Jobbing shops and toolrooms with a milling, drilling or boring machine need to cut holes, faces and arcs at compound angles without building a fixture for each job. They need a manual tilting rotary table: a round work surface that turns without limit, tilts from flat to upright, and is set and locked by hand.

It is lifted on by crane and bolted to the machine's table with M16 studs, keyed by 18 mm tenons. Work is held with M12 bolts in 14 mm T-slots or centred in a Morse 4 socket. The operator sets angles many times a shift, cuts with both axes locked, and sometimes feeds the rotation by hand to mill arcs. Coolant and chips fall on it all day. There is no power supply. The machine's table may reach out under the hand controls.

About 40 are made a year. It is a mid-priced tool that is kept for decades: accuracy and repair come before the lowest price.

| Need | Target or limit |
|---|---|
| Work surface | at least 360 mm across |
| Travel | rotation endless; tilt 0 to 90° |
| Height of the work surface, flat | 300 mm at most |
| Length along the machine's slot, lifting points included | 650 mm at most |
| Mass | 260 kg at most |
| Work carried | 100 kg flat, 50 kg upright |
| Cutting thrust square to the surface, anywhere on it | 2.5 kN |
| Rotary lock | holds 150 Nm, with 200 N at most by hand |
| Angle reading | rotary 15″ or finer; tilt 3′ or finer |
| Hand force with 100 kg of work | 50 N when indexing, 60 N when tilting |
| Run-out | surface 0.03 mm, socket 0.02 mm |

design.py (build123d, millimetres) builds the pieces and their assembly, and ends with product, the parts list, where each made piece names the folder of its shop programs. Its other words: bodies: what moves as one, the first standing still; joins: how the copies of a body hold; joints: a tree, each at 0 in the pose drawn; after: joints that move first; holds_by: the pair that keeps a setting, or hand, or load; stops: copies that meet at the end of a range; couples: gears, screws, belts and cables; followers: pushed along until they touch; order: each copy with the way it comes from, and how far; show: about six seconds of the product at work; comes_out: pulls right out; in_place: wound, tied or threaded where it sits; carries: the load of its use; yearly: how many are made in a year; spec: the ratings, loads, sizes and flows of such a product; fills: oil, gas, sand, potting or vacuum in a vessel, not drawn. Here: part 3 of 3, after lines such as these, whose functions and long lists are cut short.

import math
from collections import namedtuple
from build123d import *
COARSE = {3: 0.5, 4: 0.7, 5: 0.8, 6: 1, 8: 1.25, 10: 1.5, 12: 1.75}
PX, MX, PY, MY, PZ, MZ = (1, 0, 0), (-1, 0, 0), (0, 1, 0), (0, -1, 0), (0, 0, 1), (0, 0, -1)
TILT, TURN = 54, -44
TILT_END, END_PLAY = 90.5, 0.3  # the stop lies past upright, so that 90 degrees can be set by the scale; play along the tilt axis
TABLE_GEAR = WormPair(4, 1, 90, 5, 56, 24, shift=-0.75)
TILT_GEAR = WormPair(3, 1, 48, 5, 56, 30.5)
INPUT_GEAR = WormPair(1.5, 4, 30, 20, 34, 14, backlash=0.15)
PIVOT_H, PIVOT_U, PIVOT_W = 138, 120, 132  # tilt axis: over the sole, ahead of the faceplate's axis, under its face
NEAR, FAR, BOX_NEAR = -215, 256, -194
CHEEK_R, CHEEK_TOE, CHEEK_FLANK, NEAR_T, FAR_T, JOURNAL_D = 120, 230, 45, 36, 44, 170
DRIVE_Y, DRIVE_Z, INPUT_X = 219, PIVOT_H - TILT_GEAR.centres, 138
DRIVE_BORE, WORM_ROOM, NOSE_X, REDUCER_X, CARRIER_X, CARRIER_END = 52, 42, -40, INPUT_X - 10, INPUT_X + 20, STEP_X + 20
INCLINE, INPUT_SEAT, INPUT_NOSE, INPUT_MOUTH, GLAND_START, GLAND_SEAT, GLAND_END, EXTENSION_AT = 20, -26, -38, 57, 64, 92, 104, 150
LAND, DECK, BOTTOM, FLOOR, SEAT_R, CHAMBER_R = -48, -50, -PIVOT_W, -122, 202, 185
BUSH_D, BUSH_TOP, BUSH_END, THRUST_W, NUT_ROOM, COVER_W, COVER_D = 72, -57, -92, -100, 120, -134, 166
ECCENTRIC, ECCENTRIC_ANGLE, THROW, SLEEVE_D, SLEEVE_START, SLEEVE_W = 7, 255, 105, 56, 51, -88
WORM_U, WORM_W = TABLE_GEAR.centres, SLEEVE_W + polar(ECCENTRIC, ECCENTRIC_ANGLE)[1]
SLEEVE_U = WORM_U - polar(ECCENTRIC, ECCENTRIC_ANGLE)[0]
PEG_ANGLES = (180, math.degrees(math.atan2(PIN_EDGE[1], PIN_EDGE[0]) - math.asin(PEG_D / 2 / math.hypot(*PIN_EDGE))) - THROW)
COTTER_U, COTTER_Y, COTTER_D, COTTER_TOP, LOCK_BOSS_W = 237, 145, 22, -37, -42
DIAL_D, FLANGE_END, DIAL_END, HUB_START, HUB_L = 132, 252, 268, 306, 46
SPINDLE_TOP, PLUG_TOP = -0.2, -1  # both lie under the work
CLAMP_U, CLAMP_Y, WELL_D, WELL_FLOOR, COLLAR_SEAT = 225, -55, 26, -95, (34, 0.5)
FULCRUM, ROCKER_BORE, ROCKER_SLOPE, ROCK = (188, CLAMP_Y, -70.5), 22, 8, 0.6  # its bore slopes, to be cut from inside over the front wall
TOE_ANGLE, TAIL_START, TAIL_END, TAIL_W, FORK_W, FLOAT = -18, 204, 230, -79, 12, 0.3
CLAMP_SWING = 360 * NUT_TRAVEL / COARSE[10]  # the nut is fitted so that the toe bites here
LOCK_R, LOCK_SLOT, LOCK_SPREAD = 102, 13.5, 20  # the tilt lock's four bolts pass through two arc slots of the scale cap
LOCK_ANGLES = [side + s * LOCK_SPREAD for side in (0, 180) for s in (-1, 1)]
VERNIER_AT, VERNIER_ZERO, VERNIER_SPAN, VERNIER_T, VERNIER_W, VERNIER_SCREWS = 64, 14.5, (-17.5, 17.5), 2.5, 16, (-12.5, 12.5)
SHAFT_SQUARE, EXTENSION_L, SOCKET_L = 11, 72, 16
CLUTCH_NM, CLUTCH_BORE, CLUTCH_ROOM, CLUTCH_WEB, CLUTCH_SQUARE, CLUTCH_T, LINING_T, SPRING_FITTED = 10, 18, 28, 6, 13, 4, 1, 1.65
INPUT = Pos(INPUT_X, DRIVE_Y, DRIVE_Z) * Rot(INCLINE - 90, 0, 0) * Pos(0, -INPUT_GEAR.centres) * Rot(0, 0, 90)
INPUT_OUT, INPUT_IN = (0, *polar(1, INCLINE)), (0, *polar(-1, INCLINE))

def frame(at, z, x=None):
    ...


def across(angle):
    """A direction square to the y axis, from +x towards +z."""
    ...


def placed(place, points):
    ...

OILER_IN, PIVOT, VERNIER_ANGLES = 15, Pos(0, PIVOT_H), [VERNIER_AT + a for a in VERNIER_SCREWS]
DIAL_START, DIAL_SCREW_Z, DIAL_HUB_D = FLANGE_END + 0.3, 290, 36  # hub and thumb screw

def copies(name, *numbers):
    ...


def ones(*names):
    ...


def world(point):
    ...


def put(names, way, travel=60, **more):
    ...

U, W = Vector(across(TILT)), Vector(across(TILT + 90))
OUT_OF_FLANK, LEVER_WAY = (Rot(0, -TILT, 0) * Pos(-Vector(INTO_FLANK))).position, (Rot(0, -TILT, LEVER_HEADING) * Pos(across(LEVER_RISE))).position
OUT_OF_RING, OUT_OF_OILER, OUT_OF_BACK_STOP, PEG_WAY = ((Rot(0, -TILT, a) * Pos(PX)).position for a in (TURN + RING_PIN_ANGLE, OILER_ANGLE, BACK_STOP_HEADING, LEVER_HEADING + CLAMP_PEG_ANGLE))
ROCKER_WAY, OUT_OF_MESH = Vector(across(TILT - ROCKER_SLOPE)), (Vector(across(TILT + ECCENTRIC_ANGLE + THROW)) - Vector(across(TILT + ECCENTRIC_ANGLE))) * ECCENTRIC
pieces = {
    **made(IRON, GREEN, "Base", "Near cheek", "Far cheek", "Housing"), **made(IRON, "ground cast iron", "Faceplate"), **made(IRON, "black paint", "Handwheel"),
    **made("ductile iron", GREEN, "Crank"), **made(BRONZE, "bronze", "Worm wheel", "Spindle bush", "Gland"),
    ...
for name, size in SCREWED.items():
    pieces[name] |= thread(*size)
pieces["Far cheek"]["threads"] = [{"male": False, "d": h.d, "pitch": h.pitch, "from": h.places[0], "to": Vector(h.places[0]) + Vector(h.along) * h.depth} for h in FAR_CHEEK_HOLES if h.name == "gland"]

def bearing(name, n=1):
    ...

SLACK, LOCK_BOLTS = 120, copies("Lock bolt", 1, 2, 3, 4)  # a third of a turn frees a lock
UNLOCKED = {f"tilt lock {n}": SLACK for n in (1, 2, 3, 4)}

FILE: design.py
CAGES = {"Thrust balls-1": ("frame", (CARRIER_X - 5, DRIVE_Y, DRIVE_Z), PX), "Thrust balls-2": ("frame", (CARRIER_END - 5, DRIVE_Y, DRIVE_Z), PX),
         "Thrust balls-3": ("sleeve", world((WORM_U, FLANGE_END - 5, WORM_W)), PY), "Worm thrust balls-1": ("sleeve", world((WORM_U, SLEEVE_START - 5, WORM_W)), PY),
         "Spindle thrust balls-1": ("housing", world((0, 0, THRUST_W - 7)), W), "Input thrust balls-1": ("frame", *placed(INPUT, [(0, 0, INPUT_SEAT + 4.5)]), INPUT_OUT)}
product = {
    "name": "Tilting rotary table, 400 mm", "yearly": 40, "pieces": pieces,
    "bodies": {
        "frame": ones("Base"),
        "housing": ones("Housing", "Tilt wheel", "Trunnion dowel", "Tilt wheel dowel", "Cap", "Scale cap", "Spindle bush", "Spindle thrust ring",
                        "Cover", "Cover seal", "Filler plug", "Filler ring", "Back stop", "Oil tag", "Mesh plate", "Index", "Index screw",
                        "Cotter", "Cotter washer", "Stop pin", "Pin screw", "Sunk pin screw", "Mesh screw", "Mesh lock screw") + ["Oiler-3", "Grease nipple-2"]
        + [c for name, n in {"Trunnion": 2, "Trunnion screw": 5, "Tilt wheel screw": 5, "Cap screw": 3, "Scale cap screw": 6, "Cover screw": 4, "Small plug": 2, "Small ring": 2, "Tag pin": 4}.items()
           for c in copies(name, *range(1, n + 1))],
        "table": ones("Faceplate", "Degree ring", "Ring pin", "Wiper", "Worm wheel", "Spindle", "Spindle seal", "Centre plug", "Spindle thrust washer", "Spindle nut")
        + copies("Worm wheel screw", *range(1, 7)) + copies("Spindle screw", 1, 2, 3, 4),
        "sleeve": ones("Sleeve", "Worm bush", "Sleeve seal", "Shaft seal", "Sleeve flange", "Worm thrust ring") + ["Tail bush-2", "Thrust ring-3"]
        + copies("Stop peg", 1, 2) + copies("Flange screw", 1, 2, 3),
        "worm": ones("Worm shaft", "Worm", "Worm key", "Worm thrust washer", "Handwheel", "Handwheel key") + ["Thrust washer-3", "Lock nut-2", "Washer-5", "Hub nut-2", "Handle-2"],
        "dial": ones("Dial"), "dial screw": ones("Dial screw"), "cotter screw": ones("Cotter screw"),
        "lever": ones("Clamp screw", "Clamp peg", "Clamp seal", "Lever hub", "Lever", "Lever washer", "Lever screw"), "clamp nut": ones("Clamp nut"), "rocker": ones("Rocker"),
        "tilt worm": ones("Tilt worm", "Reduction wheel", "Wheel key", "Lock nut") + copies("Thrust washer", 1, 2),
        "input worm": ones("Input worm", "Input thrust washer"), "crank": ones("Crank", "Handle"),
        "extension": ones("Extension", "Clutch washer", "Hub nut") + copies("Clutch lining", 1, 2) + copies("Disc spring", 1, 2, 3),
        **{copy.lower(): [copy] for copy in [*LOCK_BOLTS, *CAGES]},
    },
    "joins": [[a, b, "press"] for a, b in (
        ("Degree ring-1", "Faceplate-1"), ("Spindle bush-1", "Housing-1"), ("Centre plug-1", "Spindle-1"), ("Worm-1", "Worm shaft-1"),
        ("Ring pin-1", "Faceplate-1"), ("Clamp peg-1", "Clamp screw-1"), ("End cap-1", "Carrier-1"), *[(c, "Far cheek-1") for c in copies("Stop dowel", 1, 2)],
        ("Nose bush-1", "Base-1"), ("Input bush-1", "Base-1"), ("Oiler-3", "Housing-1"), ("Tail bush-1", "Carrier-1"), ("Tail bush-2", "Sleeve-1"),
        ("Worm bush-1", "Sleeve-1"), ("Oiler-1", "Near cheek-1"), ("Oiler-2", "Far cheek-1"), ("Trunnion dowel-1", "Housing-1"), ("Tilt wheel dowel-1", "Housing-1"),
        *[(c, "Base-1") for c in copies("Cheek dowel", 1, 2, 3, 4)], *[(c, "Sleeve-1") for c in copies("Stop peg", 1, 2)], *[(c, "Housing-1") for c in copies("Tag pin", 1, 2, 3, 4)])]
    # The guard, captive round the tilt wheel, is bedded in its saddle on anaerobic adhesive, which also seals the case
    + [["Guard-1", "Base-1", "glue"], ["Wiper-1", "Degree ring-1", "glue"], ["Lever-1", "Lever hub-1", "braze"]],
    "joints": [
        {"name": "tilt", "type": "hinge", "on": "frame", "moves": "housing", "at": [0, 0, PIVOT_H], "axis": MY, "range": [-TILT, TILT_END - TILT], "after": UNLOCKED,
         "holds_by": ["Scale cap-1", "Far cheek-1"]},
        {"name": "tilt worm", "type": "hinge", "on": "frame", "moves": "tilt worm", "at": [0, DRIVE_Y, DRIVE_Z], "axis": MX},
        {"name": "crank", "type": "hinge", "on": "frame", "moves": "input worm", "at": INPUT.position, "axis": INPUT_IN,
         "range": [-TILT * 360, (TILT_END - TILT) * 360], "after": UNLOCKED},
        {"name": "crank off", "type": "slide", "on": "input worm", "moves": "extension", "at": placed(INPUT, [(0, 0, EXTENSION_AT)])[0], "axis": INPUT_OUT, "range": [0, 30], "comes_out": True},
        {"name": "overload", "type": "hinge", "on": "extension", "moves": "crank", "at": placed(INPUT, [(0, 0, EXTENSION_AT + EXTENSION_L)])[0], "axis": INPUT_OUT,
         "holds_by": ["Clutch lining-2", "Crank-1"]},
        *[{"name": name, "type": "screw", "on": "frame", "moves": bolt.lower(), "at": Vector(across(angle)) * LOCK_R + (0, FAR + FAR_T, PIVOT_H), "axis": PY, "pitch": COARSE[12],
           "range": [0, 15 * 360], "comes_out": True} for name, bolt, angle in zip(UNLOCKED, LOCK_BOLTS, LOCK_ANGLES)],
        {"name": "turn", "type": "hinge", "on": "housing", "moves": "table", "at": world((0, 0, LAND)), "axis": W},
        {"name": "sleeve lock", "type": "screw", "on": "housing", "moves": "cotter screw", "at": world((COTTER_U, COTTER_Y, DECK)), "axis": W, "pitch": COARSE[10],
         "range": [0, 12 * 360], "comes_out": True},
        {"name": "disengage", "type": "hinge", "on": "housing", "moves": "sleeve", "at": world((SLEEVE_U, COTTER_Y, SLEEVE_W)), "axis": MY, "range": [0, THROW],
         "after": {"sleeve lock": SLACK}, "holds_by": ["Cotter-1", "Sleeve-1"]},
        {"name": "handwheel", "type": "hinge", "on": "sleeve", "moves": "worm", "at": world((WORM_U, COTTER_Y, WORM_W)), "axis": MY},
        {"name": "dial zero", "type": "hinge", "on": "worm", "moves": "dial", "at": world((WORM_U, DIAL_SCREW_Z, WORM_W)), "axis": MY,
         "after": {"dial lock": SLACK}, "holds_by": ["Dial screw-1", "Worm shaft-1"]},
        {"name": "dial lock", "type": "screw", "on": "dial", "moves": "dial screw", "at": world((WORM_U, DIAL_SCREW_Z, WORM_W - DIAL_HUB_D / 2)), "axis": -W, "pitch": COARSE[6],
         "range": [0, 10 * 360], "comes_out": True},
        {"name": "clamp", "type": "hinge", "on": "housing", "moves": "lever", "at": world((CLAMP_U, CLAMP_Y, DECK)), "axis": -W, "range": [0, CLAMP_SWING],
         "holds_by": ["Clamp seal-1", "Housing-1"]},
        {"name": "clamp nut", "type": "slide", "on": "housing", "moves": "clamp nut", "at": world((CLAMP_U, CLAMP_Y, TAIL_W)), "axis": W},
        # The rocker's toe bites at ROCK; the rest of its range is the give of lip and rocker under the squeeze
        {"name": "rocker", "type": "hinge", "on": "housing", "moves": "rocker", "at": world(FULCRUM), "axis": MY, "range": [0, 2 * ROCK]},
        *[{"name": cage.lower(), "type": "hinge", "on": on, "moves": cage.lower(), "at": at, "axis": axis} for cage, (on, at, axis) in CAGES.items()],
    ],
    "couples": [
        # The faceplate follows the handwheel only while the worm is in mesh and the clamp is open; disengaged, it spins by hand
        {"follows": "turn", "drive": "handwheel", "ratio": TABLE_GEAR.ratio, "between": ["Worm wheel-1", "Worm-1"]},
        {"follows": "tilt worm", "drive": "crank", "ratio": INPUT_GEAR.ratio, "between": ["Reduction wheel-1", "Input worm-1"]},
        {"follows": "tilt", "drive": "tilt worm", "ratio": TILT_GEAR.ratio, "between": ["Tilt wheel-1", "Tilt worm-1"]},
        {"follows": "clamp nut", "drive": "clamp", "ratio": COARSE[10] / 360, "between": ["Clamp nut-1", "Clamp screw-1"]},
    ],
    "followers": [{"joint": "rocker", "between": ["Rocker-1", "Clamp nut-1"], "toward": -1}],
    "stops": [
        {"joint": "tilt", "at": -TILT, "between": ["Housing-1", "Level stop-1"]}, {"joint": "tilt", "at": TILT_END - TILT, "between": ["Scale cap-1", "Stop dowel-1"]},
        {"joint": "disengage", "at": 0, "between": ["Stop peg-1", "Mesh screw-1"]}, {"joint": "disengage", "at": THROW, "between": ["Stop peg-2", "Stop pin-1"]},
        {"joint": "clamp", "at": CLAMP_SWING, "between": ["Rocker-1", "Faceplate-1"]}, {"joint": "clamp", "at": 0, "between": ["Clamp peg-1", "Back stop-1"]},
    ],
    "order": [
        {"group": "lever", "steps": [{"put": ones("Lever hub")}, put(ones("Lever"), LEVER_WAY, 20)]},
        {"group": "clamp screw", "steps": [{"put": ones("Clamp screw")}, put(ones("Clamp peg"), PEG_WAY, 20), {"put": ones("Clamp seal"), "in_place": "opened"}]},
        {"group": "table", "steps": [
            {"put": ones("Faceplate")}, put(ones("Degree ring"), -W, 70), put(ones("Ring pin"), OUT_OF_RING, 20), put(ones("Wiper"), -W),
            put(ones("Spindle"), -W, 100), put(copies("Spindle screw", 1, 2, 3, 4), W),
            put(ones("Worm wheel"), -W, 80), put(copies("Worm wheel screw", *range(1, 7)), -W)]},
        {"group": "worm", "steps": [{"put": ones("Worm shaft")}, put(ones("Worm key"), -U, 20), put(ones("Worm"), PY, 410), put(bearing("Worm thrust"), PY, 345)]},
        {"group": "sleeve", "steps": [
            {"put": ones("Sleeve")}, put(ones("Worm bush"), MY), put(ones("Shaft seal"), PY), put(["Tail bush-2"], PY), {"put": ones("Sleeve seal"), "in_place": "opened"},
            *[put([f"Stop peg-{k + 1}"], across(TILT + a), 20) for k, a in enumerate(PEG_ANGLES)]]},
        {"group": "head", "steps": [
            {"put": ones("Housing")}, put(ones("Spindle bush"), W),
            {"put": ["@worm"], "path": [list(Vector(across(TILT + ECCENTRIC_ANGLE)) * -ECCENTRIC), [0, 280, 0]]}, put(ones("Clamp nut"), W), put(ones("Rocker"), -ROCKER_WAY, 450),
            put(["@table"], W, 150, aside={"Rocker-1": list(ROCKER_WAY * 8), "Clamp nut-1": list(W * -2),
                                           **{copy: list(OUT_OF_MESH) for copy in ones("Worm", "Worm key", "Worm shaft") + bearing("Worm thrust")}}),
            put(["@sleeve"], PY, 330),
            put(ones("Stop pin", "Mesh screw", "Cotter"), W), put(ones("Pin screw", "Sunk pin screw", "Mesh lock screw", "Cotter washer"), W), put(ones("Cotter screw"), W, 90),
            put(ones("Sleeve flange"), PY, 160), put(copies("Flange screw", 1, 2, 3), PY), put(bearing("Thrust", 3), PY, 140), put(["Lock nut-2"], PY, 130),
            put(ones("Dial"), PY, 130), put(ones("Dial screw"), -W, 30), put(ones("Handwheel key"), -U, 20), put(ones("Handwheel"), PY, 80),
            put(["Washer-5", "Handle-2"], PY), put(["Hub nut-2"], PY),
            put(bearing("Spindle thrust"), -W), put(ones("Spindle nut"), -W), {"put": ones("Spindle seal"), "in_place": "opened"},
            put(ones("Cover seal"), -W), put(ones("Cover"), -W), put(copies("Cover screw", 1, 2, 3, 4) + ["Grease nipple-2"], -W),
            put(["@clamp screw"], W, 80), put(ones("Back stop"), OUT_OF_BACK_STOP), put(["Oiler-3"], OUT_OF_OILER, 20), put(["Small ring-2"], W), put(ones("Filler ring", "Small ring"), OUT_OF_FLANK),
            put(ones("Centre plug", "Index", "Mesh plate") + ["Small plug-2"], W, 80), put(["@lever"], W), put(ones("Lever washer", "Index screw") + copies("Tag pin", 3, 4), W),
            put(ones("Lever screw"), W), put(ones("Filler plug", "Small plug", "Oil tag"), OUT_OF_FLANK), put(copies("Tag pin", 1, 2), OUT_OF_FLANK),
            put(ones("Trunnion dowel"), MY), put(ones("Trunnion"), MY), put(copies("Trunnion screw", *range(1, 6)), MY),
            put(ones("Tilt wheel dowel"), PY), put(ones("Tilt wheel"), PY, 90), put(ones("Guard"), PY, 80), put(["Trunnion-2"], PY), put(copies("Tilt wheel screw", *range(1, 6)), PY, 100)]},
        {"group": "carrier", "steps": [{"put": ones("Carrier")}, put(ones("Tail bush"), PX)]},
        {"group": "tilt worm", "steps": [
            {"put": ones("Tilt worm")}, put(ones("Wheel key"), (frame((0, 0, 0), PX, PZ) * Rot(0, 0, -(TILT + 90) / TILT_GEAR.ratio) * Pos(PX)).position, 20),
            put(ones("Reduction wheel"), PX, 110), put(bearing("Thrust"), PX, 90), put(["@carrier"], PX, 80),
            put(bearing("Thrust", 2), PX), put(ones("Lock nut"), PX)]},
        {"group": "far cheek", "steps": [
            {"put": ones("Far cheek")}, put(copies("Stop dowel", 1, 2), PY), put(["Oiler-2"], PZ), put(ones("Vernier"), across(VERNIER_AT)),
            *[put([f"Vernier screw-{k + 1}"], across(a)) for k, a in enumerate(VERNIER_ANGLES)]]},
        {"group": "level stop", "steps": [{"put": ones("Level stop")}, put(ones("Stop nut"), MZ, 30)]},
        {"put": ones("Base")}, put(["@level stop"], PZ), put(ones("Grease nipple"), PZ), put(copies("Eyebolt", 1, 2), MX), put(copies("Eyebolt", 3, 4), PX),
        put(ones("Nose bush"), PX, 260), put(ones("Input bush"), INPUT_OUT, 110), put(bearing("Input thrust"), INPUT_OUT, 110),
        put(["@tilt worm"], PX, 480), put(copies("Carrier screw", 1, 2), PX), put(ones("End cap"), PX),
        put(copies("Cheek dowel", 1, 2), MY), put(copies("Cheek dowel", 3, 4), PY), put(["@head"], PZ, 200),
        put(ones("Near cheek"), MY), put(copies("Cheek screw", *range(1, 6)), MY), put(ones("Oiler"), PZ), put(["@far cheek"], PY, 100), put(copies("Cheek screw", *range(6, 11)), PY),
        put(ones("Input worm"), INPUT_OUT, 150, lead=INPUT_GEAR.lead, at=list(INPUT.position)), put(ones("Gland"), INPUT_OUT, 110),
        put(ones("Cap"), MY), put(copies("Cap screw", 1, 2, 3), MY), put(ones("Scale cap"), PY), put(copies("Scale cap screw", *range(1, 7)), PY),
        put(copies("Washer", 1, 2, 3, 4), PY), put(LOCK_BOLTS, PY),
        {"group": "crank", "steps": [{"put": ones("Extension")}, *[put([copy], INPUT_OUT) for copy in (
            "Clutch lining-1", "Crank-1", "Clutch lining-2", "Clutch washer-1", *copies("Disc spring", 1, 2, 3), "Hub nut-1", "Handle-1")]]},
        put(["@crank"], INPUT_OUT),
    ],
    "show": [
        {"move": UNLOCKED, "seconds": 0.4}, {"move": {"crank": -TILT * 360}, "seconds": 2}, {"move": {"handwheel": 3960}, "seconds": 2, "steady": True},
        {"move": {"clamp": CLAMP_SWING}, "seconds": 0.6}, {"move": {"crank": (90 - TILT) * 360}, "seconds": 2.5},
    ],
    "carries": [{"on": ["Faceplate-1"], "newtons": 1200}],
    "fills": [{"in": "Housing-1", "of": "fluid grease", "litres": 1.5}],  # the worm and its wheel dip into it
    "spec": {
        "mates": [["Faceplate-1", "T-slot 14", world((0, 0, 0)), W], ["Spindle-1", "MT4 socket", world((0, 0, SPINDLE_TOP)), W]],
        "work": [{"drive": "handwheel", "by": "hand", "out": "turn", "travel": 4, "newtons": 100000}, {"drive": "crank", "by": "hand", "out": "tilt", "travel": 90, "newtons": 300000}],
        "loads": [{"on": "Faceplate-1", "newtons": 3000, "way": -W, "at": world((60, 0, 0))}, {"joint": "crank", "newton_metres": CLUTCH_NM}, {"joint": "handwheel", "newtons": 200}],
        "grams": 235000,
    },
}
